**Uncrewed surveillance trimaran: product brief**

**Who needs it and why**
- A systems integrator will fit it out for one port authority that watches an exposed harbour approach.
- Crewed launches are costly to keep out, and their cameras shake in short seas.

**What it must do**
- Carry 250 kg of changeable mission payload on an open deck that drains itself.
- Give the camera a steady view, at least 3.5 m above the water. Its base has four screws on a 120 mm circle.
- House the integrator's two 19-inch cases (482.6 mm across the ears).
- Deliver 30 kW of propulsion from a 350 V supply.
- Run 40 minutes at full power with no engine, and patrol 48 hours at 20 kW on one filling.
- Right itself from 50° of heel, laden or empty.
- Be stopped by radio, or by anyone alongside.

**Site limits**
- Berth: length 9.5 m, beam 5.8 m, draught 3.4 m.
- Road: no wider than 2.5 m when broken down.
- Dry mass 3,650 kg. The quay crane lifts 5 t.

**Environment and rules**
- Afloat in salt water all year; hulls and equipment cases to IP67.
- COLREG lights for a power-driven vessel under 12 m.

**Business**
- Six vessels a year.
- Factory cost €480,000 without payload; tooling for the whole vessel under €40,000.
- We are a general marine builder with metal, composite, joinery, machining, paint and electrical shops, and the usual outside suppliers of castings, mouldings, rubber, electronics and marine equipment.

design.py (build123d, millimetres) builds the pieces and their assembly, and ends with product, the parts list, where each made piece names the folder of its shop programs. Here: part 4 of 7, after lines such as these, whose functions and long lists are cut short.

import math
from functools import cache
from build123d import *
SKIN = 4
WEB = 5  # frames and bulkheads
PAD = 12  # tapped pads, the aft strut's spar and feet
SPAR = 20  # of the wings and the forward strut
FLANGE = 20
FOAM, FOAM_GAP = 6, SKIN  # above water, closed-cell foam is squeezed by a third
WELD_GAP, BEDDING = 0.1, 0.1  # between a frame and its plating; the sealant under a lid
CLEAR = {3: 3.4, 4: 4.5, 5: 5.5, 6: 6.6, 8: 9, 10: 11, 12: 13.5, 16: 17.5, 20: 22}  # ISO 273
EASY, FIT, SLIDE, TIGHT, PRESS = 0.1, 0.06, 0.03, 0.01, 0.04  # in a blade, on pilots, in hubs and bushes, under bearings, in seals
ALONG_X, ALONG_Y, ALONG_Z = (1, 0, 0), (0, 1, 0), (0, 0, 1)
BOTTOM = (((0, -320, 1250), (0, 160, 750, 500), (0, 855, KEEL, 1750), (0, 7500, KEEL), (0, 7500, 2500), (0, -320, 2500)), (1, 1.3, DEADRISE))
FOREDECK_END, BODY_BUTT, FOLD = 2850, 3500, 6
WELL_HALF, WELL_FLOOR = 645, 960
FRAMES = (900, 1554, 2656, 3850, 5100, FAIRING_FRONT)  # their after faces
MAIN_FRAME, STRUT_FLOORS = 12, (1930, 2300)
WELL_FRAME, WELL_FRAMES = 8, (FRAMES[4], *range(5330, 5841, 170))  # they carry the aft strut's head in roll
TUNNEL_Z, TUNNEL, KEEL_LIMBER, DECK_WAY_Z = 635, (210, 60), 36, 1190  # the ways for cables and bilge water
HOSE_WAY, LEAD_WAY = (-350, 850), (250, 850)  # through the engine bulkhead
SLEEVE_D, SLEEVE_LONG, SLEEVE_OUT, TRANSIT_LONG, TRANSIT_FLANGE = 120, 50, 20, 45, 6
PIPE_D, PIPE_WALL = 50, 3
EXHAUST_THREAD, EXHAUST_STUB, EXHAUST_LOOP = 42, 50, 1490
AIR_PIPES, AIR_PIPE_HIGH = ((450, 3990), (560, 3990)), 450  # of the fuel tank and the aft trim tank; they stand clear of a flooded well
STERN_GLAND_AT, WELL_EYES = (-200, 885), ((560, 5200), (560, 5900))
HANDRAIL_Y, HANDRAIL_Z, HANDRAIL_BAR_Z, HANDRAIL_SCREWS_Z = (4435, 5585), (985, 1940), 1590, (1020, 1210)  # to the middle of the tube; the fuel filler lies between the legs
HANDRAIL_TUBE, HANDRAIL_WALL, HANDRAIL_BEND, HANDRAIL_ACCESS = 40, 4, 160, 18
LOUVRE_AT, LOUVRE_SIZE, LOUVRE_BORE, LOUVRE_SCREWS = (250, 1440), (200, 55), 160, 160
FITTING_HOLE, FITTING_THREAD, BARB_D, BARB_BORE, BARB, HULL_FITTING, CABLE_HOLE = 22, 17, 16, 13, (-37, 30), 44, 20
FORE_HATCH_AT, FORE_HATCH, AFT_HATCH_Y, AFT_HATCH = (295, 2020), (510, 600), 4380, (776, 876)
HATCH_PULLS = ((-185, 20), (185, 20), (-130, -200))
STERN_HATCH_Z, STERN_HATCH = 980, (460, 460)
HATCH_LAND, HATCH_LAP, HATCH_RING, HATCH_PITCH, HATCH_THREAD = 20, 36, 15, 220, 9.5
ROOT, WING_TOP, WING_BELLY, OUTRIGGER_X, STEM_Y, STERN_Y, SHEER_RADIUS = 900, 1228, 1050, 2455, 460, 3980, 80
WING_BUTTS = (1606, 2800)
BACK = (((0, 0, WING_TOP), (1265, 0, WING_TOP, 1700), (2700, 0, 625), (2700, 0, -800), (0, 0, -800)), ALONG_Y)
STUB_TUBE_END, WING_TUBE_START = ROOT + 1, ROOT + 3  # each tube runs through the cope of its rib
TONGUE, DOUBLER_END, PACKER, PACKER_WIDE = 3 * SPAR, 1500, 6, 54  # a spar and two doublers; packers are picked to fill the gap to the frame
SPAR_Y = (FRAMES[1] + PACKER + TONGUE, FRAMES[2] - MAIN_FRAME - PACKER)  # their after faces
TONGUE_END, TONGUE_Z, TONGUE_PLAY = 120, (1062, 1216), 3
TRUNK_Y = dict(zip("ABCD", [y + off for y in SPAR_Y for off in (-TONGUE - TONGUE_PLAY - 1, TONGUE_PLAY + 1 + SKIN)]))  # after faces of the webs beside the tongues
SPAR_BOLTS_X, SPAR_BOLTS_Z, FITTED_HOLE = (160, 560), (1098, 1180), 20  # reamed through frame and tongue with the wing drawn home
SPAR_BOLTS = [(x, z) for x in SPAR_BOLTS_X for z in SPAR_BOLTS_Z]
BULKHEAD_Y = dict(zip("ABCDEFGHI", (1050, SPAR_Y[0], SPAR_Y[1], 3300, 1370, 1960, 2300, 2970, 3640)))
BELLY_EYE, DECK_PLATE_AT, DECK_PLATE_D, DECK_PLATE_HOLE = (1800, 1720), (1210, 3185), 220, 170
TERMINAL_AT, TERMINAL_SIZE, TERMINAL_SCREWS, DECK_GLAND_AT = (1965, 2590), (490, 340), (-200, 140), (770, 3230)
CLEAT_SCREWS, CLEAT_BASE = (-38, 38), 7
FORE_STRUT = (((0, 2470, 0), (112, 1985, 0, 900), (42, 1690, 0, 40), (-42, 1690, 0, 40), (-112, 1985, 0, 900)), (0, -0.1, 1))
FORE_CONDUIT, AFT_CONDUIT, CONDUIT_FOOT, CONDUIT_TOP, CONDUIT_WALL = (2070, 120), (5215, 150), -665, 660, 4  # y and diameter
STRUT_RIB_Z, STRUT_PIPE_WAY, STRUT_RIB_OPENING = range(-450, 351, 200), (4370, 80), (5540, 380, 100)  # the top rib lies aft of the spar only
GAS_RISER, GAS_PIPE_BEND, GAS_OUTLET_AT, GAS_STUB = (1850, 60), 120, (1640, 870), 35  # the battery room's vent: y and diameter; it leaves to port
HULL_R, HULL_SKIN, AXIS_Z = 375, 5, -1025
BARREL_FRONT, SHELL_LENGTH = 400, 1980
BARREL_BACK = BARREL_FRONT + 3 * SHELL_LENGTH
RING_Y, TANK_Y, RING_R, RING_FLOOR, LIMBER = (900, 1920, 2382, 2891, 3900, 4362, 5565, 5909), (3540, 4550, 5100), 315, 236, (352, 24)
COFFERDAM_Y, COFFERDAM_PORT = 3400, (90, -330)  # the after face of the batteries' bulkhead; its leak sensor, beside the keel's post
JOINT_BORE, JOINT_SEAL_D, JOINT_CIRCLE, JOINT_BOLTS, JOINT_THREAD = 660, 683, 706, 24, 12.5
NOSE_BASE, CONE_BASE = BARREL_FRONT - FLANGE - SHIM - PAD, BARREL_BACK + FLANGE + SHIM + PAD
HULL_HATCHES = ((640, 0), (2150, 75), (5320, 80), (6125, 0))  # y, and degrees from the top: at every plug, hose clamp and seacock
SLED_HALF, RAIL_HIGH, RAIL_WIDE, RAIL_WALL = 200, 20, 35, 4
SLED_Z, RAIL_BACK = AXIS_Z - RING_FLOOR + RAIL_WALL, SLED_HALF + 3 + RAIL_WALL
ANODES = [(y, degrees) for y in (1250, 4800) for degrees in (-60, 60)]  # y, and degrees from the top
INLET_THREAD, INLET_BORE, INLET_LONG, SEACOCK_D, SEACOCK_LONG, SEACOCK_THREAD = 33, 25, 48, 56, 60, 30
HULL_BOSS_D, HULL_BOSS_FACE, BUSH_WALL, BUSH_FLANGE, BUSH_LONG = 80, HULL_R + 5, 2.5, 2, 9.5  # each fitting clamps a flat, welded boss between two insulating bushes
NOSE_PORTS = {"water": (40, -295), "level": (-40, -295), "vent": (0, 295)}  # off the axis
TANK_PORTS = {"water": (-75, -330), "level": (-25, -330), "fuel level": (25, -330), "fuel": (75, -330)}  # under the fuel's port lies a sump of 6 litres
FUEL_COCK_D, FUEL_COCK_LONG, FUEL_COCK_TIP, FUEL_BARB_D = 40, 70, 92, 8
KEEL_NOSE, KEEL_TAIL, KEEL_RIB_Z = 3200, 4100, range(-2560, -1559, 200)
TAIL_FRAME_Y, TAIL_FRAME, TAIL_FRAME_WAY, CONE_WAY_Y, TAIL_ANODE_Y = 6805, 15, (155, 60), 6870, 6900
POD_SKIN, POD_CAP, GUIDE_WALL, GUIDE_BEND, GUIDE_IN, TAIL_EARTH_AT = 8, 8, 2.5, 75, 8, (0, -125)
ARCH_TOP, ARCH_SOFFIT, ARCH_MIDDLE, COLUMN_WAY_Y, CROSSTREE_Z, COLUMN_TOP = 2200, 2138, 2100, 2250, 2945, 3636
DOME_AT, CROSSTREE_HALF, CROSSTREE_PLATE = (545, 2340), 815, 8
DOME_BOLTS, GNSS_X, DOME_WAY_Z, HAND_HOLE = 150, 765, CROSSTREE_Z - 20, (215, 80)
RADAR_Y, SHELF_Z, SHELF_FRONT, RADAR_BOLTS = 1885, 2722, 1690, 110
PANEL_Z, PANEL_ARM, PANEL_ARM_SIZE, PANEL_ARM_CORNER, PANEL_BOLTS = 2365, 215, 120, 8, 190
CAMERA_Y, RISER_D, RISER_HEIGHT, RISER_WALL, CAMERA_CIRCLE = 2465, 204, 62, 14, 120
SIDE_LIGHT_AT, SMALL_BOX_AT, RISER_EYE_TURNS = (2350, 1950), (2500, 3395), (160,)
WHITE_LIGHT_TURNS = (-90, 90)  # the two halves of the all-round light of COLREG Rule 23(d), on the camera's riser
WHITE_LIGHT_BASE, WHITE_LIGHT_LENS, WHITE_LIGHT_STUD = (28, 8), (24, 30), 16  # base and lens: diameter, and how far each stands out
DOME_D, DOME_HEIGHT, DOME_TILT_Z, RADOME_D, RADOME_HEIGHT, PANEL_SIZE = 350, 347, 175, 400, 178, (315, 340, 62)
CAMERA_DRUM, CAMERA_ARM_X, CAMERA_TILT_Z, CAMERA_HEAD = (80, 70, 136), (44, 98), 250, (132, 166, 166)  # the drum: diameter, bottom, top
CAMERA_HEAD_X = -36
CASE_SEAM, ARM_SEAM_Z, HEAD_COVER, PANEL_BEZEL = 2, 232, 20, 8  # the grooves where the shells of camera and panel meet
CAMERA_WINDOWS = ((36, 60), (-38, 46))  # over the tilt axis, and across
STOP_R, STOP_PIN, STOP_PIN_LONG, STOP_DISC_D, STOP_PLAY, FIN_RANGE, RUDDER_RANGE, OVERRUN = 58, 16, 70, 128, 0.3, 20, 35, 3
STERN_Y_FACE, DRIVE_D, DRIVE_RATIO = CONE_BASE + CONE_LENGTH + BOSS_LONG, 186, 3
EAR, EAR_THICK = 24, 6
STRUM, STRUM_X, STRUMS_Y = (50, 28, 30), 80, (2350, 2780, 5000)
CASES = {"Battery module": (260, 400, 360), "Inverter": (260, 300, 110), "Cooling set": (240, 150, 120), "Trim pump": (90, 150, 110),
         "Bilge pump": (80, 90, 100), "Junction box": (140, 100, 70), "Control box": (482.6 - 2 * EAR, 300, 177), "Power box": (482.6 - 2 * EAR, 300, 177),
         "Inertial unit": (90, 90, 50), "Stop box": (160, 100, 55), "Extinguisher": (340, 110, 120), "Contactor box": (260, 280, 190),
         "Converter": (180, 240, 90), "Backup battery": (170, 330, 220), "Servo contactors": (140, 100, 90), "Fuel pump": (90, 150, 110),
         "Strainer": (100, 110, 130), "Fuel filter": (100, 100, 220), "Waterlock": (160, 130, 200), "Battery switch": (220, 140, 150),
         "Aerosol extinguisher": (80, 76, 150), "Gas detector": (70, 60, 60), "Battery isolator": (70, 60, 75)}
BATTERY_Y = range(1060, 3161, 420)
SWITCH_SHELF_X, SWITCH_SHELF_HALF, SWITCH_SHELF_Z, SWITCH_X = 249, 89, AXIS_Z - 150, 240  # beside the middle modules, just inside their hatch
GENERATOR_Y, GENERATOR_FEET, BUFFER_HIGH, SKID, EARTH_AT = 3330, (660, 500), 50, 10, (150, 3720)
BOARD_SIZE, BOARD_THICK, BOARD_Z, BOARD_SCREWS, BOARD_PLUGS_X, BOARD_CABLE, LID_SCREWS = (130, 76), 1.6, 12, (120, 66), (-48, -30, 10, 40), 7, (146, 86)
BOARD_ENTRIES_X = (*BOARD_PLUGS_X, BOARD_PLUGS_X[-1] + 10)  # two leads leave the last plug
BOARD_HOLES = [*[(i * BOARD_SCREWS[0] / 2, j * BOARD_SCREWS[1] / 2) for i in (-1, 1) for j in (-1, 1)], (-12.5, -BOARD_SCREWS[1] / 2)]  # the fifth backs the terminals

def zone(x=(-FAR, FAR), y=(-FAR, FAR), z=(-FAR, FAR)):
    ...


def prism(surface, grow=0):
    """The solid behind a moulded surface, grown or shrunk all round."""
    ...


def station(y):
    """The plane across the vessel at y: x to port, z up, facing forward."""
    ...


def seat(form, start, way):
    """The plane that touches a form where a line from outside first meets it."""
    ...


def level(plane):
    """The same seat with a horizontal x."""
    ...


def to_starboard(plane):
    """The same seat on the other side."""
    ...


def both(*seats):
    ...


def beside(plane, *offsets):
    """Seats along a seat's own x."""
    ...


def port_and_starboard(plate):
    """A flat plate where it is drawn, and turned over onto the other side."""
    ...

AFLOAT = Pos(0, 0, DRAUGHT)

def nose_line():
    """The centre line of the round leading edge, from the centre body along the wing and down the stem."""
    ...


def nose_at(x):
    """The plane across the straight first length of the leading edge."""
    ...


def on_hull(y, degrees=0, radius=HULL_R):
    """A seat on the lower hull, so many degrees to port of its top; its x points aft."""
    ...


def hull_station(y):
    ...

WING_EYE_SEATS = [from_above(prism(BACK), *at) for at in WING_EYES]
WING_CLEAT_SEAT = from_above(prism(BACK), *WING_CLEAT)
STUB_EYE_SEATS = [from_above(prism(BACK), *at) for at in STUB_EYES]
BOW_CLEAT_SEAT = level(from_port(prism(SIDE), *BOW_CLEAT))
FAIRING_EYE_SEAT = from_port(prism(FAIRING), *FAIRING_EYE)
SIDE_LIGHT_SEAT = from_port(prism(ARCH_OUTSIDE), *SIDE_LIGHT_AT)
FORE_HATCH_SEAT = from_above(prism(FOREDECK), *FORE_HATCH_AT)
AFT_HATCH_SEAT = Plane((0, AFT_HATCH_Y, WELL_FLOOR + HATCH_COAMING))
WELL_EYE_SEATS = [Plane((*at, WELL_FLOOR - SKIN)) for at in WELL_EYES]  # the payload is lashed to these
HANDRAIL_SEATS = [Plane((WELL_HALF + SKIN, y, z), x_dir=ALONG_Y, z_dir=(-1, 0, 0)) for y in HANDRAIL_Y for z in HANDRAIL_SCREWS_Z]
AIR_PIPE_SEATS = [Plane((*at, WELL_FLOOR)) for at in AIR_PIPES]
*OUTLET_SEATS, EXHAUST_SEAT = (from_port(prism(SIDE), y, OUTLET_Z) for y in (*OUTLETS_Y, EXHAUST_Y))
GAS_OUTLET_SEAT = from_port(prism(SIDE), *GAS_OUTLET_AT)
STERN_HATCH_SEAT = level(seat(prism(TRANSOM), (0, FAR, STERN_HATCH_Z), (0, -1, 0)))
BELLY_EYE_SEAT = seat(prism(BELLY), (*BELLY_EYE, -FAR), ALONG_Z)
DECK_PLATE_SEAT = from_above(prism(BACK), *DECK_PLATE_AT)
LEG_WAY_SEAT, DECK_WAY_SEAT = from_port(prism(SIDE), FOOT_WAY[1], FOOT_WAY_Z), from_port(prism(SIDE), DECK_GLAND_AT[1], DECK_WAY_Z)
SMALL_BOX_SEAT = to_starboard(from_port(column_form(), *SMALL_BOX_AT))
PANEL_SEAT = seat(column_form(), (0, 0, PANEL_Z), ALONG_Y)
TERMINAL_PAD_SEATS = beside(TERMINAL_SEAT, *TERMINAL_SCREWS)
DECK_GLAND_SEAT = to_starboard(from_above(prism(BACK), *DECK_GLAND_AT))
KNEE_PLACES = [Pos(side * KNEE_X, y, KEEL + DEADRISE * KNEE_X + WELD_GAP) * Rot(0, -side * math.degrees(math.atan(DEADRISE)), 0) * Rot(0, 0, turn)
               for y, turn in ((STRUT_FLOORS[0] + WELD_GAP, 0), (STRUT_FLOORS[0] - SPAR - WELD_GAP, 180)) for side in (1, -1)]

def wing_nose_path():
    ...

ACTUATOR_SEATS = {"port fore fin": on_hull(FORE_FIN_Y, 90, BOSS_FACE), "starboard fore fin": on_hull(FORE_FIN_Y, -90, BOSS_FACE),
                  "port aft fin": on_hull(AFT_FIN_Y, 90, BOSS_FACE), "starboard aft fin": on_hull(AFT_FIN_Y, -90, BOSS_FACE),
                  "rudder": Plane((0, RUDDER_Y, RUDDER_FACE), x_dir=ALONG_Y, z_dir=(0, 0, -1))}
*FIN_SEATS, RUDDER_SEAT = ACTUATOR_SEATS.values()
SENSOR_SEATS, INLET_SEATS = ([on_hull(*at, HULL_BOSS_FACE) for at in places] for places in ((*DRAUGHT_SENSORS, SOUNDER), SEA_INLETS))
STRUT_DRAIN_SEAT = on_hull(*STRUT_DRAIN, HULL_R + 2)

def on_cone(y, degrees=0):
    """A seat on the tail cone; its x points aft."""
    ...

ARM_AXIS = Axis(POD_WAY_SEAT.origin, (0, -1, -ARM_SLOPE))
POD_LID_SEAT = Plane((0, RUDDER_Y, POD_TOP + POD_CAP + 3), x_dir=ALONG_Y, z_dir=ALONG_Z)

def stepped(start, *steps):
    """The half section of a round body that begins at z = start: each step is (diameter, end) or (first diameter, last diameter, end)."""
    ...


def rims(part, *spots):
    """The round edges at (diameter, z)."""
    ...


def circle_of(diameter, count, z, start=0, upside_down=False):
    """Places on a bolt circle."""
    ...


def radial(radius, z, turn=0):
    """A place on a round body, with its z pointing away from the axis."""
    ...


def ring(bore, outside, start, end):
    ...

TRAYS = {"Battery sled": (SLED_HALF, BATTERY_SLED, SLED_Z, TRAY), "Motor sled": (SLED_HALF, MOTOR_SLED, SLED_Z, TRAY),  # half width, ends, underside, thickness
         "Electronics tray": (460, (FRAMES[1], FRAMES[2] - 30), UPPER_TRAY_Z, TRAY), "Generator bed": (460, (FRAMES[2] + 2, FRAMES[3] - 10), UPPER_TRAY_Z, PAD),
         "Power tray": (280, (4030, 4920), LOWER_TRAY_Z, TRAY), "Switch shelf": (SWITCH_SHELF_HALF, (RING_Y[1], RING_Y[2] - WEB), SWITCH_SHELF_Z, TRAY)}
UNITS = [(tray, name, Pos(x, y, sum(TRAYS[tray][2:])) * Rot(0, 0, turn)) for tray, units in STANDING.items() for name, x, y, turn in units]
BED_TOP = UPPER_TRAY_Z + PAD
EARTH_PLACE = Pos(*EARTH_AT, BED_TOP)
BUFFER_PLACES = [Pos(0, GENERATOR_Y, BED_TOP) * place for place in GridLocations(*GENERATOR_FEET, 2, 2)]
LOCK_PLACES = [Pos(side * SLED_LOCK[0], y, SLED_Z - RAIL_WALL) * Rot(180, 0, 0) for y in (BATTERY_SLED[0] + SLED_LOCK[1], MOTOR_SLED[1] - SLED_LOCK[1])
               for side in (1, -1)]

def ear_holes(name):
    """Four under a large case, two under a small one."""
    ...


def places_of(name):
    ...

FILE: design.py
def tray(name, openings, tapped=(), x=0):
    """openings: (y, width, length) on the centreline; tapped: (thread, places) besides those under the cases."""
    half, ends, underside, thickness = TRAYS[name]
    under_cases = [place * hole for on, unit, place in UNITS if on == name for hole in ear_holes(unit)]
    with BuildPart() as plate:
        with BuildSketch(Plane.XY.offset(underside)):
            with Locations((x, sum(ends) / 2)):
                RectangleRounded(2 * half, ends[1] - ends[0], 10)
            for y, width, length in openings:
                with Locations((0, y)):
                    RectangleRounded(width, length, 30, mode=Mode.SUBTRACT)
            for d, places in ((8, under_cases), *tapped):
                with Locations([(place.position.X, place.position.Y) for place in places]):
                    Circle(d / 2, mode=Mode.SUBTRACT)
        extrude(amount=thickness)
    return plate.part


def make_battery_sled():
    return tray("Battery sled", [(y, 200, 320) for y in BATTERY_Y], [(8, LOCK_PLACES[:2])])


def make_switch_shelf():
    return tray("Switch shelf", [], x=SWITCH_SHELF_X)


def make_motor_sled():
    return tray("Motor sled", [(5840, 200, 220)], [(8, LOCK_PLACES[2:])])


def make_electronics_tray():
    return tray("Electronics tray", [(2090, 230, 640)])


def make_generator_bed():
    return tray("Generator bed", [(GENERATOR_Y, 480, 520), (2780, 280, 190)], [(12, BUFFER_PLACES), (8, [EARTH_PLACE])])


def make_power_tray():
    return tray("Power tray", [(4200, 220, 200), (4640, 88, 500)])


@cache
def cased(name):
    """A bought unit in its case, with an ear on each side."""
    width, length, height = CASES[name]
    with BuildPart() as unit:
        with BuildSketch():
            RectangleRounded(width, length, 8)
        extrude(amount=height)
        Box(width + 2 * EAR, length - 16, EAR_THICK, align=(Align.CENTER, Align.CENTER, Align.MIN))
        with Locations(ear_holes(name)):
            Hole(CLEAR[8] / 2)
    return unit.part


BOARD_SCREW_PLACES = [Pos(x, y, BOARD_Z + BOARD_THICK) for x, y in BOARD_HOLES]
LID_SCREW_PLACES = [Pos(0, 0, CASES["Stop box"][2] + 3) * place for place in GridLocations(*LID_SCREWS, 2, 2)]
BOARD_PLUG_Z = BOARD_Z + BOARD_THICK + 5


def make_stop_box():
    width, length, height = CASES["Stop box"]
    with BuildPart() as box:
        add(cased("Stop box"))
        with BuildSketch(Plane.XY.offset(height)):
            RectangleRounded(width - 6, length - 6, 5)
            with GridLocations(*LID_SCREWS, 2, 2):
                Circle(5.5, mode=Mode.SUBTRACT)
        extrude(amount=3 - height, mode=Mode.SUBTRACT)
        with Locations(BOARD_HOLES):
            Cylinder(4, BOARD_Z, align=(Align.CENTER, Align.CENTER, Align.MIN))
        with Locations(BOARD_SCREW_PLACES):
            Hole(3 / 2, 10)
        with Locations(LID_SCREW_PLACES):
            Hole(4 / 2, 15)
        with Locations([Pos(x, -length / 2, BOARD_PLUG_Z) * Rot(90, 0, 0) for x in BOARD_ENTRIES_X]):
            Hole(BOARD_CABLE / 2, 4)  # membranes that close round the cables
    return box.part


def make_stop_box_lid():
    width, length, height = CASES["Stop box"]
    with BuildPart() as lid:
        with BuildSketch(Plane.XY.offset(height)):
            RectangleRounded(width, length, 8)
            with GridLocations(*LID_SCREWS, 2, 2):
                Circle(CLEAR[4] / 2, mode=Mode.SUBTRACT)
        extrude(amount=3)
    return lid.part


def make_stop_board():
    with BuildPart() as board:
        with BuildSketch():
            Rectangle(*BOARD_SIZE)
            with Locations(BOARD_HOLES):
                Circle(3.2 / 2, mode=Mode.SUBTRACT)
        extrude(amount=BOARD_THICK)
    return board.part


def make_generator():
    """Skid, engine, cylinder head, alternator and air filter; its shaft lies across the vessel."""
    standing = (Align.CENTER, Align.CENTER, Align.MIN)
    with BuildPart() as generator:
        Box(900, 560, SKID, align=standing)
        with Locations((-170, 0, SKID)):
            Box(520, 400, 420, align=standing)
            Box(440, 230, 600, align=standing)
        fillet(generator.edges().filter_by(Axis.X).filter_by_position(Axis.Z, 100, 700), 40)
        with Locations(Pos(260, 0, 200) * Rot(0, 90, 0)):
            Cylinder(195, 360)
        with Locations(Pos(190, 0, 520) * Rot(0, 90, 0)):
            Cylinder(75, 290)
        with GridLocations(*GENERATOR_FEET, 2, 2):
            Hole(CLEAR[12] / 2, SKID)
    return generator.part


def make_buffer():
    with BuildPart() as buffer:
        revolve(stepped(-14, (12, 0), (75, BUFFER_HIGH)), Axis.Z)
        with Locations((0, 0, BUFFER_HIGH)):
            Hole(12 / 2, 18)
    return buffer.part


# ---------------------------------------------------------------- Fittings: each stands on z = 0, with its stud below


def make_eye_bolt():
    """DIN 580 M10"""
    with BuildPart() as eye:
        revolve(stepped(-17, (10, 0), (25, 17, 8)), Axis.Z)
        with Locations(Pos(0, 0, 22.5) * Rot(0, 90, 0)):
            Torus(17.5, 4.9)
    return eye.part


def make_wing_cleat():
    with BuildPart() as cleat:
        with BuildSketch():
            SlotOverall(110, 44)
        extrude(amount=CLEAT_BASE)
        revolve(stepped(0, (26, 20, 50)), Axis.Z)
        with Locations(Pos(0, 0, 34) * Rot(90, 0, 0)):
            Cylinder(7, 150)
        with Locations([(x, 0) for x in CLEAT_SCREWS]):
            Hole(CLEAR[12] / 2)
    return cleat.part


def make_bow_cleat():
    """Folded flat."""
    with BuildPart() as cleat:
        with BuildSketch():
            RectangleRounded(170, 44, 12)
        extrude(amount=CLEAT_BASE - 1)
        with BuildSketch():
            SlotOverall(150, 28)
        extrude(amount=CLEAT_BASE + 12)
        with Locations([(x, 0, CLEAT_BASE + 12) for x in CLEAT_SCREWS]):
            CounterBoreHole(CLEAR[12] / 2, 20 / 2, 12)
    return cleat.part


def make_stop_button():
    with BuildPart() as button:
        revolve(stepped(-45, (19, -FITTING_THREAD), (22, 0), (34, 10), (24, 18), (40, 26), (40, 28, 32)), Axis.Z)
    return button.part


def make_cable_gland():
    with BuildPart() as gland:
        with BuildSketch():
            RegularPolygon(12, 6, major_radius=False)
        extrude(amount=5)
        revolve(stepped(-FITTING_THREAD, (20, 0), (22, 16), (22, 14, 22)), Axis.Z)
        Hole(8.4 / 2)
    return gland.part


def make_hose_connector():
    with BuildPart() as connector:
        with BuildSketch():
            RegularPolygon(27 / 2, 6, major_radius=False)
        extrude(amount=8)
        revolve(stepped(-PAD, (20, 0), (BARB_D, BARB[1])), Axis.Z)
        Hole(BARB_BORE / 2)
    return connector.part


def make_fuel_cock():
    """An in-line solenoid valve, screwed straight into the tank's port."""
    with BuildPart() as cock:
        with BuildSketch():
            RegularPolygon(27 / 2, 6, major_radius=False)
        extrude(amount=12)
        revolve(stepped(-PAD, (20, 12), (FUEL_COCK_D, FUEL_COCK_LONG), (FUEL_BARB_D, FUEL_COCK_TIP)), Axis.Z)
        Hole(FUEL_BARB_D / 2 - 1)
    return cock.part


def make_relief_valve():
    """Its neck is welded over the pipe's end, and the valve is screwed into it afterwards."""
    d = GAS_RISER[1]
    with BuildPart() as valve:
        revolve(stepped(-20, (d + 8, 15), (90, 40), (90, 76, 46)), Axis.Z)
        revolve(stepped(-20, (d + EASY, 0), (d - 2 * PIPE_WALL, 36)), Axis.Z, mode=Mode.SUBTRACT)
        add(ring(d + 4, d + 8, 43, 46), mode=Mode.SUBTRACT)  # the rim of its sprung lid
    return valve.part


def make_level_sensor():
    with BuildPart() as sensor:
        with BuildSketch():
            RegularPolygon(27 / 2, 6, major_radius=False)
        extrude(amount=8)
        revolve(stepped(-PAD, (20, 0), (22, BARB[1])), Axis.Z)
    return sensor.part


def make_hull_outlet():
    with BuildPart() as outlet:
        revolve(stepped(BARB[0], (BARB_D, -FITTING_THREAD), (20, 0), (40, 2), (40, 30, 5)), Axis.Z)
        Hole(BARB_BORE / 2)
    return outlet.part


def make_air_pipe():
    """Its head breathes downward, and a ball in it shuts out a sea."""
    with BuildPart() as pipe:
        revolve(stepped(BARB[0], (BARB_D, -FITTING_THREAD), (20, 0), (36, 10), (25, AIR_PIPE_HIGH - 50), (60, AIR_PIPE_HIGH)), Axis.Z)
        fillet(rims(pipe, (60, AIR_PIPE_HIGH)), 15)
        revolve(stepped(BARB[0], (BARB_BORE, AIR_PIPE_HIGH - 25), (48, AIR_PIPE_HIGH - 12)), Axis.Z, mode=Mode.SUBTRACT)
        with Locations(circle_of(38, 6, AIR_PIPE_HIGH - 50)):
            Hole(8 / 2, 30)
    return pipe.part


def make_fuel_filler():
    """A neck over the pipe's end, with its cap on."""
    with BuildPart() as filler:
        revolve(stepped(-20, (PIPE_D + 8, 25), (72, 45), (72, 60, 50)), Axis.Z)
        revolve(stepped(-20, (PIPE_D + EASY, 0), (PIPE_D - 2 * PIPE_WALL, 40)), Axis.Z, mode=Mode.SUBTRACT)
    return filler.part


def make_exhaust_outlet():
    """Its flap hangs shut."""
    with BuildPart() as outlet:
        revolve(stepped(-EXHAUST_STUB, (40, -22), (EXHAUST_THREAD, 0), (80, 4), (56, 14), (62, 17)), Axis.Z)
        revolve(stepped(-EXHAUST_STUB, (36, 14)), Axis.Z, mode=Mode.SUBTRACT)
    return outlet.part


def make_louvre():
    """The fan stands in through the plate; the vanes before it drain outward."""
    side, deep = LOUVRE_SIZE
    with BuildPart() as louvre:
        with BuildSketch():
            RectangleRounded(side, side, 12)
        extrude(amount=deep)
        revolve(stepped(-40, (LOUVRE_BORE - 2, 0)), Axis.Z)
        revolve(stepped(-40, (LOUVRE_BORE - 8, deep / 2)), Axis.Z, mode=Mode.SUBTRACT)
        with BuildSketch(Plane.XY.offset(deep)), GridLocations(22, 0, 8, 1):
            Rectangle(17, side - 30)
        extrude(amount=-deep / 2 - 5, mode=Mode.SUBTRACT)
        with GridLocations(LOUVRE_SCREWS, LOUVRE_SCREWS, 2, 2):
            Hole(6 / 2, 15)
    return louvre.part


def transit(d, lanes, hand=1):
    """Rubber blocks that its screws swell against a tube's bore and round each cable; its flange stands on z = 0."""
    with BuildPart() as plug:
        revolve(stepped(-TRANSIT_LONG, (d - 2 * CONDUIT_WALL + 2 * PRESS, 0), (d, TRANSIT_FLANGE)), Axis.Z)
        for x, y, cable in lanes.values():
            with Locations((hand * x, y)):
                Hole(cable / 2)
    return plug.part


def make_strum_box():
    with BuildPart() as box:
        Box(*STRUM, align=(Align.CENTER, Align.CENTER, Align.MIN))
        with Locations((0, -STRUM[1] / 2, STRUM[2] / 2 - 2)), GridLocations(8, 0, 5, 1):
            Box(4, STRUM[1], STRUM[2] - 10, mode=Mode.SUBTRACT)
    return box.part


def make_hatch_pull():
    """A ring that folds flush."""
    with BuildPart() as pull:
        revolve(stepped(-16, (10, 0), (46, 40, 7)), Axis.Z)
        add(ring(18, 24, 3, 7), mode=Mode.SUBTRACT)
    return pull.part


def make_deck_plate():
    """Its rim is bedded on the wing's camber."""
    with BuildPart() as plate:
        revolve(stepped(-6, (DECK_PLATE_D, 1), (DECK_PLATE_D, DECK_PLATE_D - 12, 4)), Axis.Z)
        add(DECK_PLATE_SEAT.offset(SKIN).location.inverse() * prism(BACK, SKIN + SLIDE), mode=Mode.SUBTRACT)
        revolve(stepped(-16, (DECK_PLATE_HOLE - 2, 1)), Axis.Z)
        add(ring(DECK_PLATE_HOLE - 16, DECK_PLATE_HOLE - 10, 1, 4), mode=Mode.SUBTRACT)  # the seam of its lid
    return plate.part


def make_grease_nipple():
    """The thrust bearings are packed between their two seals on the bench, and again at each overhaul."""
    with BuildPart() as nipple:
        with BuildSketch():
            RegularPolygon(11 / 2, 6, major_radius=False)
        extrude(amount=4)
        revolve(stepped(-8, (8, 0), (5, 7), (6.5, 9), (6.5, 4, 11)), Axis.Z)
    return nipple.part


def make_hull_fitting():
    """The body that draught sensors and echo sounder share."""
    with BuildPart() as fitting:
        revolve(stepped(-HULL_FITTING, (16, 0), (40, 3), (40, 28, 9)), Axis.Z)
    return fitting.part


def make_sea_inlet():
    with BuildPart() as inlet:
        revolve(stepped(-INLET_LONG, (INLET_THREAD, 0), (60, 4), (60, 44, 16)), Axis.Z)
        revolve(stepped(-INLET_LONG, (INLET_BORE, 4), (40, 12)), Axis.Z, mode=Mode.SUBTRACT)
        with Locations((0, 0, 16)), GridLocations(0, 7, 1, 5):
            Box(70, 4, 16, mode=Mode.SUBTRACT)  # its grille
    return inlet.part


def make_seacock():
    """Screwed onto its inlet, it clamps the boss."""
    with BuildPart() as cock:
        revolve(stepped(-SEACOCK_LONG, (SEACOCK_D, 0)), Axis.Z)
        revolve(stepped(-SEACOCK_LONG, (INLET_BORE, -SEACOCK_THREAD), (INLET_THREAD, 0)), Axis.Z, mode=Mode.SUBTRACT)
    return cock.part


def insulating_bush(d, flange):
    """Keeps a stainless fitting from the aluminium; it is bedded in sealant."""
    with BuildPart() as bush:
        revolve(stepped(-BUSH_LONG, (d + 2 * BUSH_WALL, 0), (flange, BUSH_FLANGE)), Axis.Z)
        Hole(d / 2 + 2 * EASY)
    return bush.part


def grommet(hole):
    with BuildPart() as part:
        revolve(stepped(-2, (hole + 5, 0), (hole, SKIN), (hole + 5, SKIN + 2)), Axis.Z)
        Hole(hole / 2 - 4)
    return part.part


def make_anode():
    with BuildPart() as anode:
        with BuildSketch():
            SlotOverall(260, 76)
        extrude(amount=32, taper=15)
        Box(360, 20, 4, align=(Align.CENTER, Align.CENTER, Align.MIN))
    return anode.part


def make_wing_terminal():
    """A flat antenna that stands off its base on two posts."""
    with BuildPart() as terminal:
        with BuildSketch():
            RectangleRounded(TERMINAL_SIZE[0] + 10, TERMINAL_SIZE[1] - 20, 10)
        extrude(amount=8)
        with Locations([(x, 0) for x in TERMINAL_SCREWS]):
            Cylinder(25, 34, align=(Align.CENTER, Align.CENTER, Align.MIN))
        with BuildSketch(Plane.XY.offset(34)):
            RectangleRounded(*TERMINAL_SIZE, 10)
        extrude(amount=14)
        with Locations([(x, 0, 48) for x in TERMINAL_SCREWS]):
            CounterBoreHole(CLEAR[10] / 2, 18 / 2, 14)
    return terminal.part

# ---------------------------------------------------------------- Units on the mast

CAMERA_SCREW_PLACES = circle_of(CAMERA_CIRCLE, 4, 14, 45)
RISER_STUD_Z = RISER_HEIGHT - 2 * RISER_WALL + 4
RISER_EYE_PLACES = [radial(RISER_D / 2, RISER_STUD_Z, turn) * Rot(0, 0, 90) for turn in RISER_EYE_TURNS]
WHITE_LIGHT_PLACES = [radial(RISER_D / 2, RISER_STUD_Z, turn) for turn in WHITE_LIGHT_TURNS]


def make_camera_riser():
    with BuildPart() as riser:
        revolve(stepped(0, (RISER_D, RISER_HEIGHT)), Axis.Z)
        revolve(stepped(0, (RISER_D - 2 * RISER_WALL, RISER_HEIGHT - RISER_WALL), (60, RISER_HEIGHT)), Axis.Z, mode=Mode.SUBTRACT)
        chamfer(rims(riser, (RISER_D, RISER_HEIGHT)), 2)
        with Locations(CAMERA_SCREW_PLACES):
            Hole(8 / 2)  # M8
        with Locations(*RISER_EYE_PLACES, *WHITE_LIGHT_PLACES):
            Hole(10 / 2, 20)  # M10
    return riser.part


def case_seam(case, plane):
    """The groove round a case where a plane cuts it."""
    cut = plane.to_local_coords(section(case, plane, mode=Mode.PRIVATE))
    with BuildPart() as groove:
        with BuildSketch(plane):
            add(cut)
            offset(amount=-CASE_SEAM / 2, mode=Mode.SUBTRACT)
        extrude(amount=CASE_SEAM / 2, both=True)
    return groove.part


def make_camera_base():
    with BuildPart() as base:
        revolve(stepped(0, (140, 14), (100, 84, 24), (84, 36), (100, 48), (84, CAMERA_DRUM[1] - 0.1), (40 - FIT, CAMERA_DRUM[1] + 40)), Axis.Z)
        with Locations(CAMERA_SCREW_PLACES):
            Hole(CLEAR[8] / 2)
    return base.part


def make_camera_arm():
    d, bottom, top = CAMERA_DRUM
    inner, outer = CAMERA_ARM_X
    with BuildPart() as arm:
        with BuildSketch(Plane.YZ.offset(inner)) as outline:
            with Locations((0, bottom)):
                Rectangle(68, CAMERA_TILT_Z + 38 - bottom, align=(Align.CENTER, Align.MIN))
            fillet(outline.vertices().group_by(Axis.Y)[-1], 33)
        extrude(amount=outer - inner)
        fillet(arm.faces().sort_by(Axis.X)[-1].edges(), 8)
        add(case_seam(arm.part, Plane.XY.offset(ARM_SEAM_Z)), mode=Mode.SUBTRACT)
        with BuildSketch(Plane.YZ.offset(outer)), Locations((0, (bottom + CAMERA_TILT_Z + 38) / 2)):  # the seam of its cover
            SlotOverall(186, 44, rotation=90)
            SlotOverall(182, 40, rotation=90, mode=Mode.SUBTRACT)
        extrude(amount=-2, mode=Mode.SUBTRACT)
        revolve(stepped(bottom, (d, top)), Axis.Z)
        add(zone((0, inner), (-26, 26), (bottom, top)))
        with Locations((0, 0, bottom)):
            Hole(40 / 2, 41)
        with Locations(radial(inner, CAMERA_TILT_Z)):
            Hole(36 / 2, 31)
    return arm.part


def make_camera_head():
    width, length, height = CAMERA_HEAD
    with BuildPart() as head:
        with Locations((CAMERA_HEAD_X, 0, CAMERA_TILT_Z)):
            Box(width, length, height)
        fillet(head.edges(), 16)
        for end in (1, -1):
            add(case_seam(head.part, station(end * (length / 2 - HEAD_COVER))), mode=Mode.SUBTRACT)
        with BuildSketch(station(58 - length / 2)), Locations((CAMERA_HEAD_X, CAMERA_TILT_Z + height / 2 + 6)):
            RectangleRounded(width - 42, 28, 10)  # the visor
        extrude(amount=64)
        with Locations(radial(0, CAMERA_TILT_Z)):
            add(Solid.revolve(stepped(0, (60, CAMERA_ARM_X[0] - 0.1), (36 - FIT, CAMERA_ARM_X[0] + 30)), 360, Axis.Z))
        for rise, d in CAMERA_WINDOWS:
            with Locations(Pos(CAMERA_HEAD_X, -length / 2, CAMERA_TILT_Z + rise) * Rot(90, 0, 0)):
                Hole(d / 2, 6)
    return head.part


def camera_window(number):
    rise, d = CAMERA_WINDOWS[number - 1]
    with BuildPart() as glass:
        with Locations(Pos(CAMERA_HEAD_X, 4 - CAMERA_HEAD[1] / 2, CAMERA_TILT_Z + rise) * Rot(90, 0, 0)):
            Cylinder(d / 2 - 0.05, 4)
    return glass.part


def radome(outside, room, bolts):
    """A closed shell on a base with four tapped holes and a pivot."""
    with BuildPart() as shell:
        add(outside)
        add(room, mode=Mode.SUBTRACT)
        revolve(stepped(20, (60, 40), (30 - FIT, 70)), Axis.Z)
        Hole(12 / 2, 71)  # for the cable
        with GridLocations(bolts, bolts, 2, 2):
            Hole(8 / 2, 16)
    return shell.part


def make_dome():
    radius, forms = DOME_D / 2, []
    for wall, floor in ((0, 0), (4, 22)):
        with BuildPart() as form:
            with BuildSketch(Plane.XZ):
                with BuildLine():
                    Polyline((0, DOME_HEIGHT - wall), (0, floor), (radius - 40, floor), (radius - wall, 28 + wall), (radius - wall, DOME_HEIGHT - radius))
                    CenterArc((0, DOME_HEIGHT - radius), radius - wall, 0, 90)
                make_face()
            revolve(axis=Axis.Z)
            if not wall:
                add(ring(DOME_D - 4, DOME_D + 5, 58, 70))  # the seam of base and cap
        forms.append(form.part)
    return radome(*forms, DOME_BOLTS)


def make_dome_yoke():
    with BuildPart() as yoke:
        with BuildSketch(Plane.XZ):
            Polygon((-150, DOME_TILT_Z + 20), (-150, 90), (-110, 40.1), (110, 40.1), (150, 90), (150, DOME_TILT_Z + 20), (135, DOME_TILT_Z + 20), (135, 96),
                    (104, 58), (-104, 58), (-135, 96), (-135, DOME_TILT_Z + 20), align=None)
        extrude(amount=22, both=True)
        Hole(30 / 2)
        with Locations(radial(0, DOME_TILT_Z)):
            Hole(16 / 2)
    return yoke.part


def make_dome_dish():
    """Looks ahead, level."""
    with BuildPart() as dish:
        with Locations(Pos(0, 0, DOME_TILT_Z) * Rot(90, 0, 0)):
            add(Solid.revolve(stepped(-20, (50, 190, 15)), 360, Axis.Z))
            add(Solid.revolve(stepped(-12, (40, 184, 15)), 360, Axis.Z), mode=Mode.SUBTRACT)
            add(Solid.revolve(stepped(-15, (16, 60), (30, 75)), 360, Axis.Z))
        with Locations(radial(0, DOME_TILT_Z)):
            add(Solid.revolve(stepped(-150, (16 - FIT, -134.9), (22, 134.9), (16 - FIT, 150)), 360, Axis.Z))
    return dish.part


def make_radome():
    forms = []
    for wall, floor in ((0, 0), (4, 22)):
        with BuildPart() as form:
            top = (RADOME_D - 36 - 2 * wall, RADOME_HEIGHT - wall)
            revolve(stepped(floor, (RADOME_D - 50, RADOME_D - 2 * wall, 34 + wall), (RADOME_D - 2 * wall, *top)), Axis.Z)
            fillet(rims(form, top), 45 - wall)
        forms.append(form.part)
    return radome(*forms, RADAR_BOLTS)


def make_radar_scanner():
    with BuildPart() as scanner:
        revolve(stepped(40.1, (60, 85)), Axis.Z)
        with Locations((0, 0, 110)):
            Box(330, 24, 60)
        with Locations((0, 0, 40)):
            Hole(30 / 2, 31)
    return scanner.part


def make_sensor_panel():
    """Its back lies on z = 0."""
    width, height, depth = PANEL_SIZE
    with BuildPart() as panel:
        with BuildSketch() as outline:
            Rectangle(width, height)
            chamfer(outline.vertices(), 55)
            fillet(outline.vertices(), 25)
        extrude(amount=depth)
        chamfer(panel.faces().sort_by(Axis.Z)[0].edges(), 14)
        add(case_seam(panel.part, Plane.XY.offset(depth - PANEL_BEZEL)), mode=Mode.SUBTRACT)
        with BuildSketch(Plane.XY.offset(depth)) as window:
            Rectangle(width - 30, height - 30)
            chamfer(window.vertices(), 46)
        extrude(amount=-4, mode=Mode.SUBTRACT)
        with BuildSketch(Plane.XY.offset(depth)):  # the bezel's screws
            with Locations(*GridLocations(width - 15, height / 2, 2, 2), *GridLocations(width / 2, height - 15, 2, 2)):
                Circle(4.5)
        extrude(amount=2)
        with BuildSketch(Plane.XY.offset(16)), GridLocations(width, 24, 2, 9):  # cooling ribs
            Rectangle(10, 8)
        extrude(amount=depth - 26)
        with GridLocations(PANEL_BOLTS, PANEL_BOLTS, 2, 2):
            Hole(8 / 2, 16)
    return panel.part


def make_small_box():
    """Its x points up the column."""
    with BuildPart() as box:
        with BuildSketch():
            RectangleRounded(96, 74, 8)
        extrude(amount=48, taper=6)
        revolve(stepped(-16, (10, 0)), Axis.Z)
    return box.part


def make_side_light():
    with BuildPart() as light:
        revolve(stepped(-16, (10, 0), (56, 8), (46, 40, 44)), Axis.Z)
        fillet(rims(light, (40, 44)), 14)
    return light.part


def make_white_light():
    """One of two halves that show as one light, so that the camera hides no sector (COLREG Annex I, 9)."""
    with BuildPart() as light:
        revolve(stepped(-WHITE_LIGHT_STUD, (10, 0), WHITE_LIGHT_BASE, WHITE_LIGHT_LENS), Axis.Z)
        fillet(rims(light, WHITE_LIGHT_LENS), 9)
    return light.part


def make_positioning_antenna():
    with BuildPart() as puck:
        revolve(stepped(-CROSSTREE_PLATE, (8, 0), (60, 8), (60, 40, 20)), Axis.Z)
    return puck.part


# ---------------------------------------------------------------- Where the pieces stand

UP, DOWN, FORE, AFT = (0, 0, 1), (0, 0, -1), (0, -1, 0), (0, 1, 0)
SIDES = (("port", 1, 1), ("starboard", 2, -1))  # name, number of its copies, sign of x
ACTUATORS = [AFLOAT * plane.location for plane in ACTUATOR_SEATS.values()]
TRAVELS = [RUDDER_RANGE if name == "rudder" else FIN_RANGE for name in ACTUATOR_SEATS]
STERN_SEAT = Plane((0, STERN_Y_FACE, AXIS_Z), x_dir=ALONG_Z, z_dir=ALONG_Y)
STERN = AFLOAT * STERN_SEAT.location
BOSS_SEATS = [*ACTUATOR_SEATS.values(), STERN_SEAT, POD_LID_SEAT]
OVER = Rot(180, 0, 0)
RAIL_Z = SLED_Z - RAIL_WALL + RAIL_HIGH / 2
RISER = AFLOAT * Pos(0, CAMERA_Y, COLUMN_TOP + PAD)
CAMERA = RISER * Pos(0, 0, RISER_HEIGHT)
CROSSTREE_TOP, SHELF_TOP = CROSSTREE_Z + CROSSTREE_PLATE, SHELF_Z + CROSSTREE_PLATE
DOMES = [AFLOAT * Pos(side * DOME_AT[0], DOME_AT[1], CROSSTREE_TOP) for side in (1, -1)]
RADAR = AFLOAT * Pos(0, RADAR_Y, SHELF_TOP)
PANEL_ARM_SEAT = PANEL_SEAT.offset(SKIN)
PANEL_PLATE = AFLOAT * PANEL_ARM_SEAT.offset(PANEL_ARM).location
STOP_BOX = AFLOAT * places_of("Stop box")[0]
GENERATOR_Z = BED_TOP + BUFFER_HIGH
FORE_HATCH_SEATS = both(FORE_HATCH_SEAT)
HATCHES = [*[(plane, FORE_HATCH) for plane in FORE_HATCH_SEATS], (AFT_HATCH_SEAT, AFT_HATCH), (STERN_HATCH_SEAT, STERN_HATCH)]
LIDS = (("Fore hatch", 1), ("Fore hatch", 2), ("Aft hatch", 1), ("Stern hatch", 1))
PULL_SEATS = [plane.shift_origin(plane.from_local_coords((x, hand * y, 0))).offset(FOAM_GAP) for plane, hand in zip(FORE_HATCH_SEATS, (-1, 1)) for x, y in HATCH_PULLS]
HULL_HATCH_PLACES = [AFLOAT * on_hull(*at).location * on_hull(*HULL_HATCHES[0]).location.inverse() for at in HULL_HATCHES]
HATCH_TURNS = (Pos(), Pos(0, 2 * HULL_HATCHES[0][0]) * Rot(0, 0, 180))
EYE_SEATS = both(*WING_EYE_SEATS, *STUB_EYE_SEATS, FAIRING_EYE_SEAT, *WELL_EYE_SEATS, BELLY_EYE_SEAT)
HANDRAIL_SCREW_SEATS = [*HANDRAIL_SEATS, *map(to_starboard, HANDRAIL_SEATS)]
HANDRAIL_PLACES = [AFLOAT * Pos(0, sum(HANDRAIL_Y) / 2) * Rot(0, 0, turn) * Pos(WELL_HALF - HANDRAIL_TUBE / 2, 0) for turn in (0, 180)]
PAD_SEATS = [*EYE_SEATS, *TERMINAL_PAD_SEATS, *both(SIDE_LIGHT_SEAT), SMALL_BOX_SEAT, *HANDRAIL_SCREW_SEATS]
CLEAT_SCREW_SEATS = [screw for plane in both(WING_CLEAT_SEAT, BOW_CLEAT_SEAT) for screw in beside(plane, *CLEAT_SCREWS)]
SPAR_BOLT_SEATS = [Plane((side * x, y, z), z_dir=way) for side in (1, -1) for y, way in ((SPAR_Y[0], AFT), (SPAR_Y[1] - TONGUE, FORE)) for x, z in SPAR_BOLTS]
PACKERS_AT = [(side * x, y) for side in (1, -1) for y in (FRAMES[1] + PACKER, SPAR_Y[1] + PACKER) for x in SPAR_BOLTS_X]
ROOT_SEATS = [Plane((side * ROOT, y - TONGUE / 2, sum(TONGUE_Z) / 2), x_dir=ALONG_Z, z_dir=(-side, 0, 0)) for side in (1, -1) for y in SPAR_Y]
NOSE_SEATS, TANK_SEATS = ({name: Plane((x, y, AXIS_Z + z), z_dir=AFT) for name, (x, z) in ports.items()}
                          for ports, y in ((NOSE_PORTS, NOSE_BASE + PAD), (TANK_PORTS, TANK_Y[2])))
CONNECTOR_SEATS = [NOSE_SEATS["water"], NOSE_SEATS["vent"], TANK_SEATS["water"]]
COFFERDAM_SEAT = Plane((COFFERDAM_PORT[0], COFFERDAM_Y - PAD, AXIS_Z + COFFERDAM_PORT[1]), z_dir=FORE)
LEVEL_SEATS = [NOSE_SEATS["level"], TANK_SEATS["level"], TANK_SEATS["fuel level"], COFFERDAM_SEAT, -STRUT_DRAIN_SEAT.offset(-PAD)]
TAIL_EARTH_SEAT = Plane((TAIL_EARTH_AT[0], CONE_BASE - PAD, AXIS_Z + TAIL_EARTH_AT[1]), z_dir=FORE)
ANODE_SEATS = [*[on_hull(*at) for at in ANODES], on_cone(TAIL_ANODE_Y, 140), on_cone(TAIL_ANODE_Y, -140)]
SLEEVE_SEATS = [Plane((x, y + SLEEVE_OUT, z), x_dir=(-1, 0, 0), z_dir=AFT)
                for y, (x, z) in ((FRAMES[2], (0, TUNNEL_Z)), (FRAMES[3], (0, TUNNEL_Z)), (FRAMES[3], HOSE_WAY), (FRAMES[3], LEAD_WAY))]
STRUM_SEATS = [*[Plane((0, y, AXIS_Z - LIMBER[0]), x_dir=(-way[1], 0, 0), z_dir=way) for y, way in ((BARREL_FRONT, AFT), (BARREL_BACK, FORE))],
               *[-both(seat(prism(BOTTOM), (STRUM_X, y, 0), UP))[y > FRAMES[3]] for y in STRUMS_Y]]
STERN_GLAND_SEAT = Plane((STERN_GLAND_AT[0], FRAMES[5], STERN_GLAND_AT[1]), z_dir=AFT)
LEG_SLEEVE_SEATS, SIDE_PAD_SEAT = both(level(-LEG_WAY_SEAT.offset(-SLEEVE_OUT))), to_starboard(DECK_WAY_SEAT).offset(-WELD_GAP)
GLAND_SEATS = [DECK_GLAND_SEAT.offset(SKIN), Plane((0, FRAMES[2], DECK_WAY_Z), z_dir=AFT), STERN_GLAND_SEAT, -SIDE_PAD_SEAT.offset(-PAD)]
WELL_PAD_SEATS, STERN_PAD_SEAT = [plane.offset(-SKIN) for plane in AIR_PIPE_SEATS], STERN_GLAND_SEAT.offset(-WEB)
FITTING_PAD_SEATS = [*OUTLET_SEATS, *WELL_PAD_SEATS, STERN_PAD_SEAT, DECK_GLAND_SEAT, SIDE_PAD_SEAT, STRUT_DRAIN_SEAT]
PLUG_SEATS = both(Plane(nose_line() @ 1, x_dir=ALONG_X, z_dir=nose_line() % 1), -wing_nose_path()[0], nose_at(STUB_TUBE_END))
END_SEATS = [hull_station(BARREL_FRONT), -hull_station(BARREL_BACK)]
JOINT_SCREW_PLACES = [hull_station(y).location * place for y in (NOSE_BASE, CONE_BASE)
                      for place in circle_of(JOINT_CIRCLE, JOINT_BOLTS, 0, 180 / JOINT_BOLTS, y == CONE_BASE)]
SPAR_GRIP, SPAR_BOLT_LONG, SPAR_BOLT_THREAD, WASHER = TONGUE + PACKER + MAIN_FRAME, 120, 46, 3


def on(seats, piece, lift=0):
    """A copy on each seat, lifted off it by so much."""
    return [AFLOAT * plane.offset(lift).location * piece for plane in seats]


def square_from_below(pitch):
    return [place * OVER for place in GridLocations(pitch, pitch, 2, 2)]


def both_faces(bosses):
    return [face for plane in bosses for face in (plane, -plane.offset(-FLANGE))]


def in_actuators(piece, *places):
    return [actuator * place * piece for actuator in ACTUATORS for place in places or [Pos()]]


def in_stern(piece, *places):
    return [STERN * place * piece for place in places]


def in_hull_hatches(piece, *places):
    return [hatch * place * piece for hatch in HULL_HATCH_PLACES for place in places or [Pos()]]


def both_stabilisers(piece):
    return [AFLOAT * Pos(0, 0, AXIS_Z) * Rot(0, turn, 0) * Pos(0, 0, -AXIS_Z) * piece for turn in (0, 180)]


def doubled(plate):
    return [Pos(0, y) * copy for copy in port_and_starboard(plate) for y in (0, -SPAR)]


def standing(name):
    return [AFLOAT * place * cased(name) for place in places_of(name)]


# ---------------------------------------------------------------- Order of work


def copies(name, count, first=1):
    return [f"{name}-{k}" for k in range(first, first + count)]


def per(name, count, k):
    """The copies that belong to the k-th of several equal sets."""
    return copies(name, count, count * (k - 1) + 1)


def put(names, way=None, travel=1500):
    names = [name if name[0] == "@" or name[-1].isdigit() else f"{name}-1" for name in ([names] if isinstance(names, str) else names)]
    return {"put": names, "from": [round(v, 5) for v in Vector(way).normalized()], "travel": travel} if way else {"put": names}


def fed(names, *moves):
    """By several straight moves, from its place outward."""
    return {**put(names), "path": [[round(v, 3) for v in move] for move in moves]}


def group(name, steps, way=None, travel=1500):
    return [{"group": name, "steps": steps}, put(f"@{name}", way, travel)]


# A row of a weldment: the piece, the way it comes from or a list of moves, and the pieces that it is welded to.
SLEEVE_MOVES = [(0, 100, 0), (0, 0, 1200)]


def pad(port_seat, plate, sign=1):
    plane = port_seat if sign > 0 else to_starboard(port_seat)
    return f"Pad-{PAD_SEATS.index(plane) + 1}", -plane.z_dir, plate


def fitting_pad(plane, way, plate):
    return f"Fitting pad-{FITTING_PAD_SEATS.index(plane) + 1}", way, plate


def shell(y):
    return ("Fore shell", "Middle shell", "Aft shell")[int((y - BARREL_FRONT) // SHELL_LENGTH)]


def ring_frame(k, way):
    return f"Ring frame-{k}", way, shell(RING_Y[k - 1] - WEB / 2)


def hatch_frame_rows(k, way):
    plate, (first, last), rails = shell(HULL_HATCHES[k - 1][0]), per("Hatch rib", 2, k)[::1 if way == AFT else -1], per("Hatch rail", 2, k)
    moves = [on_hull(*HULL_HATCHES[k - 1]).z_dir * -HATCH_RING, Vector(way) * SHELL_LENGTH]
    return [(first, way, plate), *[(rail, moves, plate, first) for rail in rails], (last, way, plate, *rails)]


def lower_hull_rows():
    rows = [("Middle shell", None), ("Cofferdam bulkhead", FORE, "Middle shell"), ("@keel", DOWN), ("Tank bulkhead", AFT, "Middle shell"), ring_frame(5, AFT),
            ring_frame(6, AFT), ("@aft barrel", AFT), ring_frame(4, FORE), ring_frame(3, FORE), ("Fore shell", FORE, "Middle shell"), *hatch_frame_rows(2, FORE),
            ("Switch shelf", FORE, "Ring frame-3"), (*ring_frame(2, FORE), "Switch shelf"), ring_frame(1, FORE), *hatch_frame_rows(1, FORE),
            *hatch_frame_rows(3, AFT), ring_frame(7, AFT), ring_frame(8, AFT), *hatch_frame_rows(4, AFT), fitting_pad(STRUT_DRAIN_SEAT, STRUT_DRAIN_SEAT.z_dir, "Aft shell")]
    rows += [(f"{name} boss-{k}", plane.z_dir, shell(plane.origin.Y)) for name, seats in (("Sensor", SENSOR_SEATS), ("Inlet", INLET_SEATS)) for k, plane in enumerate(seats, 1)]
    rows += [(f"Battery rail-{n}", FORE, *copies("Ring frame", 4)) for n in (1, 2)] + [(f"Motor rail-{n}", AFT, *copies("Ring frame", 2, 7)) for n in (1, 2)]
    rows += [("End ring-1", FORE, "Fore shell"), ("End ring-2", AFT, "Aft shell")]
    rows += [(f"Boss-{k}", plane.z_dir, shell(plane.origin.Y)) for k, plane in enumerate(FIN_SEATS, 1)]
    return rows + [(f"Anode-{k}", on_hull(*at).z_dir, shell(at[0])) for k, at in enumerate(ANODES, 1)]


def keel_rows():
    """The lead goes in cold by the tube's open ends, once the keel is plated; the resin comes last, because a weld on the bulb would burn it."""
    ribs = copies("Keel rib", len(KEEL_RIB_Z))
    return [("Bulb shell", None), ("Keel post", UP, "Bulb shell"), *[(rib, UP, "Keel post") for rib in ribs], ("Keel skin", UP, "Bulb shell", *ribs),
            ("Ballast-1", FORE), ("Middle ballast", AFT), ("Ballast-2", AFT),
            ("Bulb end-1", FORE, "Bulb shell"), ("Bulb end-2", AFT, "Bulb shell"), ("Bulb fill", "poured")]


def strut_rows():
    flanks, lean = [f"Aft strut skin {side}" for side, _, _ in SIDES], FORE_STRUT[1]
    rows = [("Fore strut spar", UP, "Fore shell"), ("Fore conduit", UP, "Fore shell"), ("Gas riser", UP, "Fore shell"), ("Fore strut web", UP, "Fore shell"),
            ("Fore strut skin", lean, "Fore shell", "Fore strut spar", "Fore strut web"),
            ("Fore strut tail-1", (1, 0, 0.3), "Middle shell", "Fore strut web"), ("Fore strut tail-2", (-1, 0, 0.3), "Middle shell", "Fore strut web", "Fore strut tail-1")]
    rows += [(name, UP, "Aft shell") for name in ("Trim vent pipe", "Filler pipe", "Fuel vent pipe", "Aft conduit", "Aft strut spar")]
    noses, tails = copies("Strut nose rib", len(STRUT_RIB_Z) - 1), copies("Strut tail rib", len(STRUT_RIB_Z))
    rows += [(rib, UP, "Aft strut spar") for rib in noses + tails]
    frame = ("Middle shell", "Aft shell", "Turtle back", "Aft strut spar", *noses, *tails)
    return rows + [("Turtle back", UP, "Aft strut spar"), (flanks[0], (1, 0, 0.1), *frame), (flanks[1], (-1, 0, 0.1), flanks[0], *frame),
                   ("Aft strut end", (0, 1, 0.1), "Aft shell", *flanks, *tails)]


def tail_rows():
    rows = [("Tail cone", None), ("Tail frame", FORE, "Tail cone"), ("Tail flange", FORE, "Tail cone"), (f"Boss-{len(ACTUATORS) + 1}", AFT, "Tail cone")]
    rows += [(f"Anode-{k}", plane.z_dir, "Tail cone") for k, plane in enumerate(ANODE_SEATS, 1) if k > len(ANODES)]
    for _, n, s in SIDES:
        spar, skin = f"Stabiliser spar-{n}", f"Stabiliser skin-{n}"
        rows += [(spar, (s, 0, 0), "Tail cone"), (skin, (s, 0, 0), "Tail cone", spar), (f"Stabiliser tip-{n}", (s, 0, 0), skin)]
    rows += [("Lead guide", on_cone(CONE_WAY_Y).z_dir, "Tail cone"), ("Rudder arm", -ARM_AXIS.direction, "Tail cone"), ("Pod skin", AFT, "Rudder arm", "Lead guide")]
    return rows + [("Pod floor", DOWN, "Pod skin"), (f"Boss-{len(ACTUATORS)}", DOWN, "Pod floor"), ("Pod cap", UP, "Pod skin"), (f"Boss-{len(BOSS_SEATS)}", UP, "Pod cap")]


def stub_rows(side, n, s):
    top, flank, rib, tube = f"Stub top {side}", f"Fore side {side}", f"Stub rib-{n}", f"Stub nose tube-{n}"
    webs = [f"Trunk web {letter}-{n}" for letter in TRUNK_Y]
    return [(f"Sleeve-{len(SLEEVE_SEATS) + n}", -LEG_SLEEVE_SEATS[n - 1].z_dir, flank), (top, (s, 0, 0), flank), *[(plate, (s, 0, -0.3), top, flank) for plate in webs],
            (f"Mast pad-{n}", (s, 0, 0), top), *[pad(plane, top, s) for plane in STUB_EYE_SEATS], *[fitting_pad(DECK_GLAND_SEAT, DOWN, top)] * (s < 0),
            (rib, (s, 0, 0), top, *webs), (tube, (s, 0, 0), top, flank, rib), (f"Tube plug-{n + 4}", PLUG_SEATS[n + 3].z_dir, tube),
            (f"Stub belly-{n}", (s, 0, -0.3), flank, rib, *webs), (f"Stub chin-{n}", (s, 0, -0.3), f"Stub belly-{n}", rib, tube, flank),
            (f"Stub tail-{n}", (s / 5, 1, -0.1), flank, rib, f"Stub belly-{n}"), (f"Stub trailing edge-{n}", AFT, top, rib, f"Stub tail-{n}")]


def body_rows():
    """The centre body is built on the struts, whose heads are trimmed to it."""
    fore, aft, sides = [f"Fore bottom {side}" for side, _, _ in SIDES], copies("Aft bottom", 2), ("Outlet side", "Aft side")
    frames, floors = ("Collision bulkhead", "Fore main frame", "Aft main frame", "Engine bulkhead", *copies("Well frame", len(WELL_FRAMES)),
                      "Stern bulkhead"), ("Spar floor", "Strut floor")
    pipes, rows = copies("Scupper pipe", 2), []
    for side, n, s in SIDES:
        rows += [(fore[n - 1], (s, 0, 0.5), *fore[:n - 1], "Fore strut skin", f"Fore strut tail-{n}", "Fore strut spar", "Fore conduit", "Gas riser"),
                 (aft[n - 1], (s, 0, 0.5), *aft[:n - 1], fore[n - 1], f"Aft strut skin {side}", "Turtle back", "Aft strut spar", "Aft conduit")]
    rows += [(f"Stringer-{k + 1}", UP, fore[k % 2], aft[k % 2]) for k in range(4)]
    rows += [(frame, UP, *fore) for frame in (*frames[:3], *floors)] + [(frame, UP, *aft) for frame in frames[3:]]
    rows += [(knee, UP, floors[0], fore[k % 2]) for k, knee in enumerate(copies("Strut knee", len(KNEE_PLACES)))]
    sleeves = [(f"Sleeve-{k}", SLEEVE_MOVES, frames[2 + (k > 1)]) for k in range(1, len(SLEEVE_SEATS) + 1)]
    rows += [*sleeves[:2], ("Power tray", UP, *copies("Stringer", 2)), ("Electronics tray", UP, frames[1], *floors, *copies("Stringer", 2, 3)),
             ("Generator bed", UP, *copies("Stringer", 2, 3)), *sleeves[2:]]
    rows += [fitting_pad(STERN_PAD_SEAT, UP, frames[-1]), *[(pipe, AFT, frames[-1]) for pipe in pipes], ("Gas elbow", UP, "Gas riser")]
    for side, n, s in SIDES:
        rows += [(f"Fore side {side}", both(GAS_OUTLET_SEAT)[n - 1].z_dir, fore[n - 1], *frames[:3]), (f"Bow cleat pad-{n}", (-s, 0, 2), f"Fore side {side}"),
                 (sides[n - 1], (s, 0, 0), aft[n - 1], f"Fore side {side}", *frames[3:]), (f"Button pad-{n}", UP, sides[n - 1])]
    rows += [fitting_pad(plane, (-0.2, 0, 1), "Fore side port" if plane.origin.Y < BODY_BUTT else sides[0]) for plane in OUTLET_SEATS]
    rows += [fitting_pad(SIDE_PAD_SEAT, (0.2, 0, 1), "Fore side starboard"), ("Relief valve", GAS_OUTLET_SEAT.z_dir, "Gas elbow")]
    rows += [("@transom", AFT), ("@well", UP), ("Deck", UP, "Well", "Transom", *sides, "Fore side port", "Fore side starboard")]
    rows += [(f"Lifting lug-{n}", UP, frames[3]) for n in (1, 2)] + [("Fuel filler", UP, "Filler pipe")]
    rows += [(f"@foredeck {side}", (s, 0, 2)) for side, _, s in SIDES]
    rows += [("Foredeck end", UP, "Deck", "Foredeck port", "Foredeck starboard"), ("Bow eye", (0, -1, -1), *fore), ("@fairing", UP)]
    rows += [(f"{part} coaming-{n}", UP, "Deck") for part in ("Side", "End") for n in (1, 2)]
    return rows + [row for side in SIDES for row in stub_rows(*side)]


def foredeck_rows(side, n, s):
    deck = f"Foredeck {side}"
    return [(deck, None), (f"Fore hatch ring-{n}", -FORE_HATCH_SEATS[n - 1].z_dir, deck)]


def wing_rows(side, n, s):
    tops, inner, tube = [f"{bay} top {side}" for bay in ("Fore", "Middle", "Aft")], f"Inner side {side}", f"Nose tube {side}"
    spars, belly, tail = (f"Fore spar-{n}", f"Aft spar-{n}"), f"Wing belly {side}", f"Wing tail {side}"
    rows = [(tops[1], None), (tops[0], FORE, tops[1]), (tops[2], AFT, tops[1]), *[pad(plane, top, s) for plane, top in zip(WING_EYE_SEATS, tops)]]
    rows += [pad(plane, tops[1]) for plane in TERMINAL_PAD_SEATS if s < 0] + [(tube, (-s / 10, -1, -0.3), tops[0]),
                                                                              *[(f"Tube plug-{k}", PLUG_SEATS[k - 1].z_dir, tube) for k in (n, n + 2)]]
    rows += [(f"Outrigger bulkhead {letter}-{n}", (-s, 0, -1), tops[sum(y > butt for butt in WING_BUTTS)]) for letter, y in BULKHEAD_Y.items()]
    rows += [(inner, (-s, 2, -1), tube, *tops, *[f"Outrigger bulkhead {letter}-{n}" for letter in BULKHEAD_Y]),
             (f"Cleat pad-{n}", -both(WING_CLEAT_SEAT)[n - 1].z_dir, tops[1]), *[(spar, DOWN, tops[1], inner) for spar in spars]]
    for end, spar, top in zip(("Fore", "Aft"), spars, tops):
        first, second = per(f"{end} doubler", 2, n)
        rows += [(first, DOWN, spar, top), (second, DOWN, first, top)]
    noses, tails = ([f"{edge} rib {letter}-{n}" for letter in "ABC"] for edge in ("Nose", "Tail"))
    rows += [(rib, DOWN, tops[0]) for rib in noses] + [(rib, DOWN, tops[2], spars[1]) for rib in tails]
    rows += [(f"Wing rib {letter}-{n}", DOWN, tops[1], spars[0], second if letter == "A" else spars[1]) for letter in "ABCD"]
    rows += [(f"Root rib-{n}", (-s, 0, 0), *tops, *spars, tube)]
    return rows + [(f"@belly {side}", (-s / 5, 0, -1)), (f"Wing chin {side}", (-s / 5, -0.2, -1), belly, tube, *noses, f"Root rib-{n}"),
                   (tail, (-s / 5, 0.2, -1), belly, inner, *tails, f"Root rib-{n}"), (f"Wing trailing edge-{n}", (-s / 3, 1, 0), tail, tops[2], f"Root rib-{n}"),
                   (f"Outrigger sole-{n}", DOWN, inner, *tops), (f"Outrigger transom-{n}", AFT, inner, tops[2])]

def mast_rows():
    skins, halves = ("Arch outer skin", "Arch inner skin"), ("Column port", "Column starboard")
    rows = [(skins[0], None), *[pad(SIDE_LIGHT_SEAT, skins[0], s) for s in (1, -1)], ("Arch web", DOWN, skins[0]), (skins[1], DOWN, "Arch web"),
            ("Arch front", FORE, *skins), ("Arch back", AFT, *skins)]
    rows += [(f"Mast foot-{n}", DOWN, *skins) for n in (1, 2)] + [(halves[1], UP, skins[0]), pad(SMALL_BOX_SEAT, halves[1]),
                                                                  (halves[0], (1, 0, 0), skins[0], halves[1])]
    rows += [("Crosstree", (0, 0.18, 1), *halves), ("Column cap", UP, *halves), ("Camera riser", UP, "Column cap"),
             *[(f"Crosstree belly-{n}", (s, 0, 0), "Crosstree") for _, n, s in SIDES]]
    return rows + [("Radar shelf", FORE, *halves), ("Shelf belly", FORE, "Radar shelf"), ("Panel arm", FORE, *halves), ("Panel plate", FORE, "Panel arm")]


def blade_rows(k, out):
    hub, skin, ribs = f"Blade hub-{k}", f"Blade skin-{k}", [f"Blade {part} rib-{k}" for part in ("root", "middle", "tip")]
    cap, tube = f"Hub cap-{k}", f"Blade tube-{k}"
    return [(hub, None), (ribs[0], out, hub), (ribs[1], out, hub), (cap, out, hub), (tube, out, cap), (skin, out, *ribs[:2]), (ribs[2], out, skin, tube)]


HATCH_WALLS = [*copies("Hatch side", 2), *copies("Hatch end", 2)]
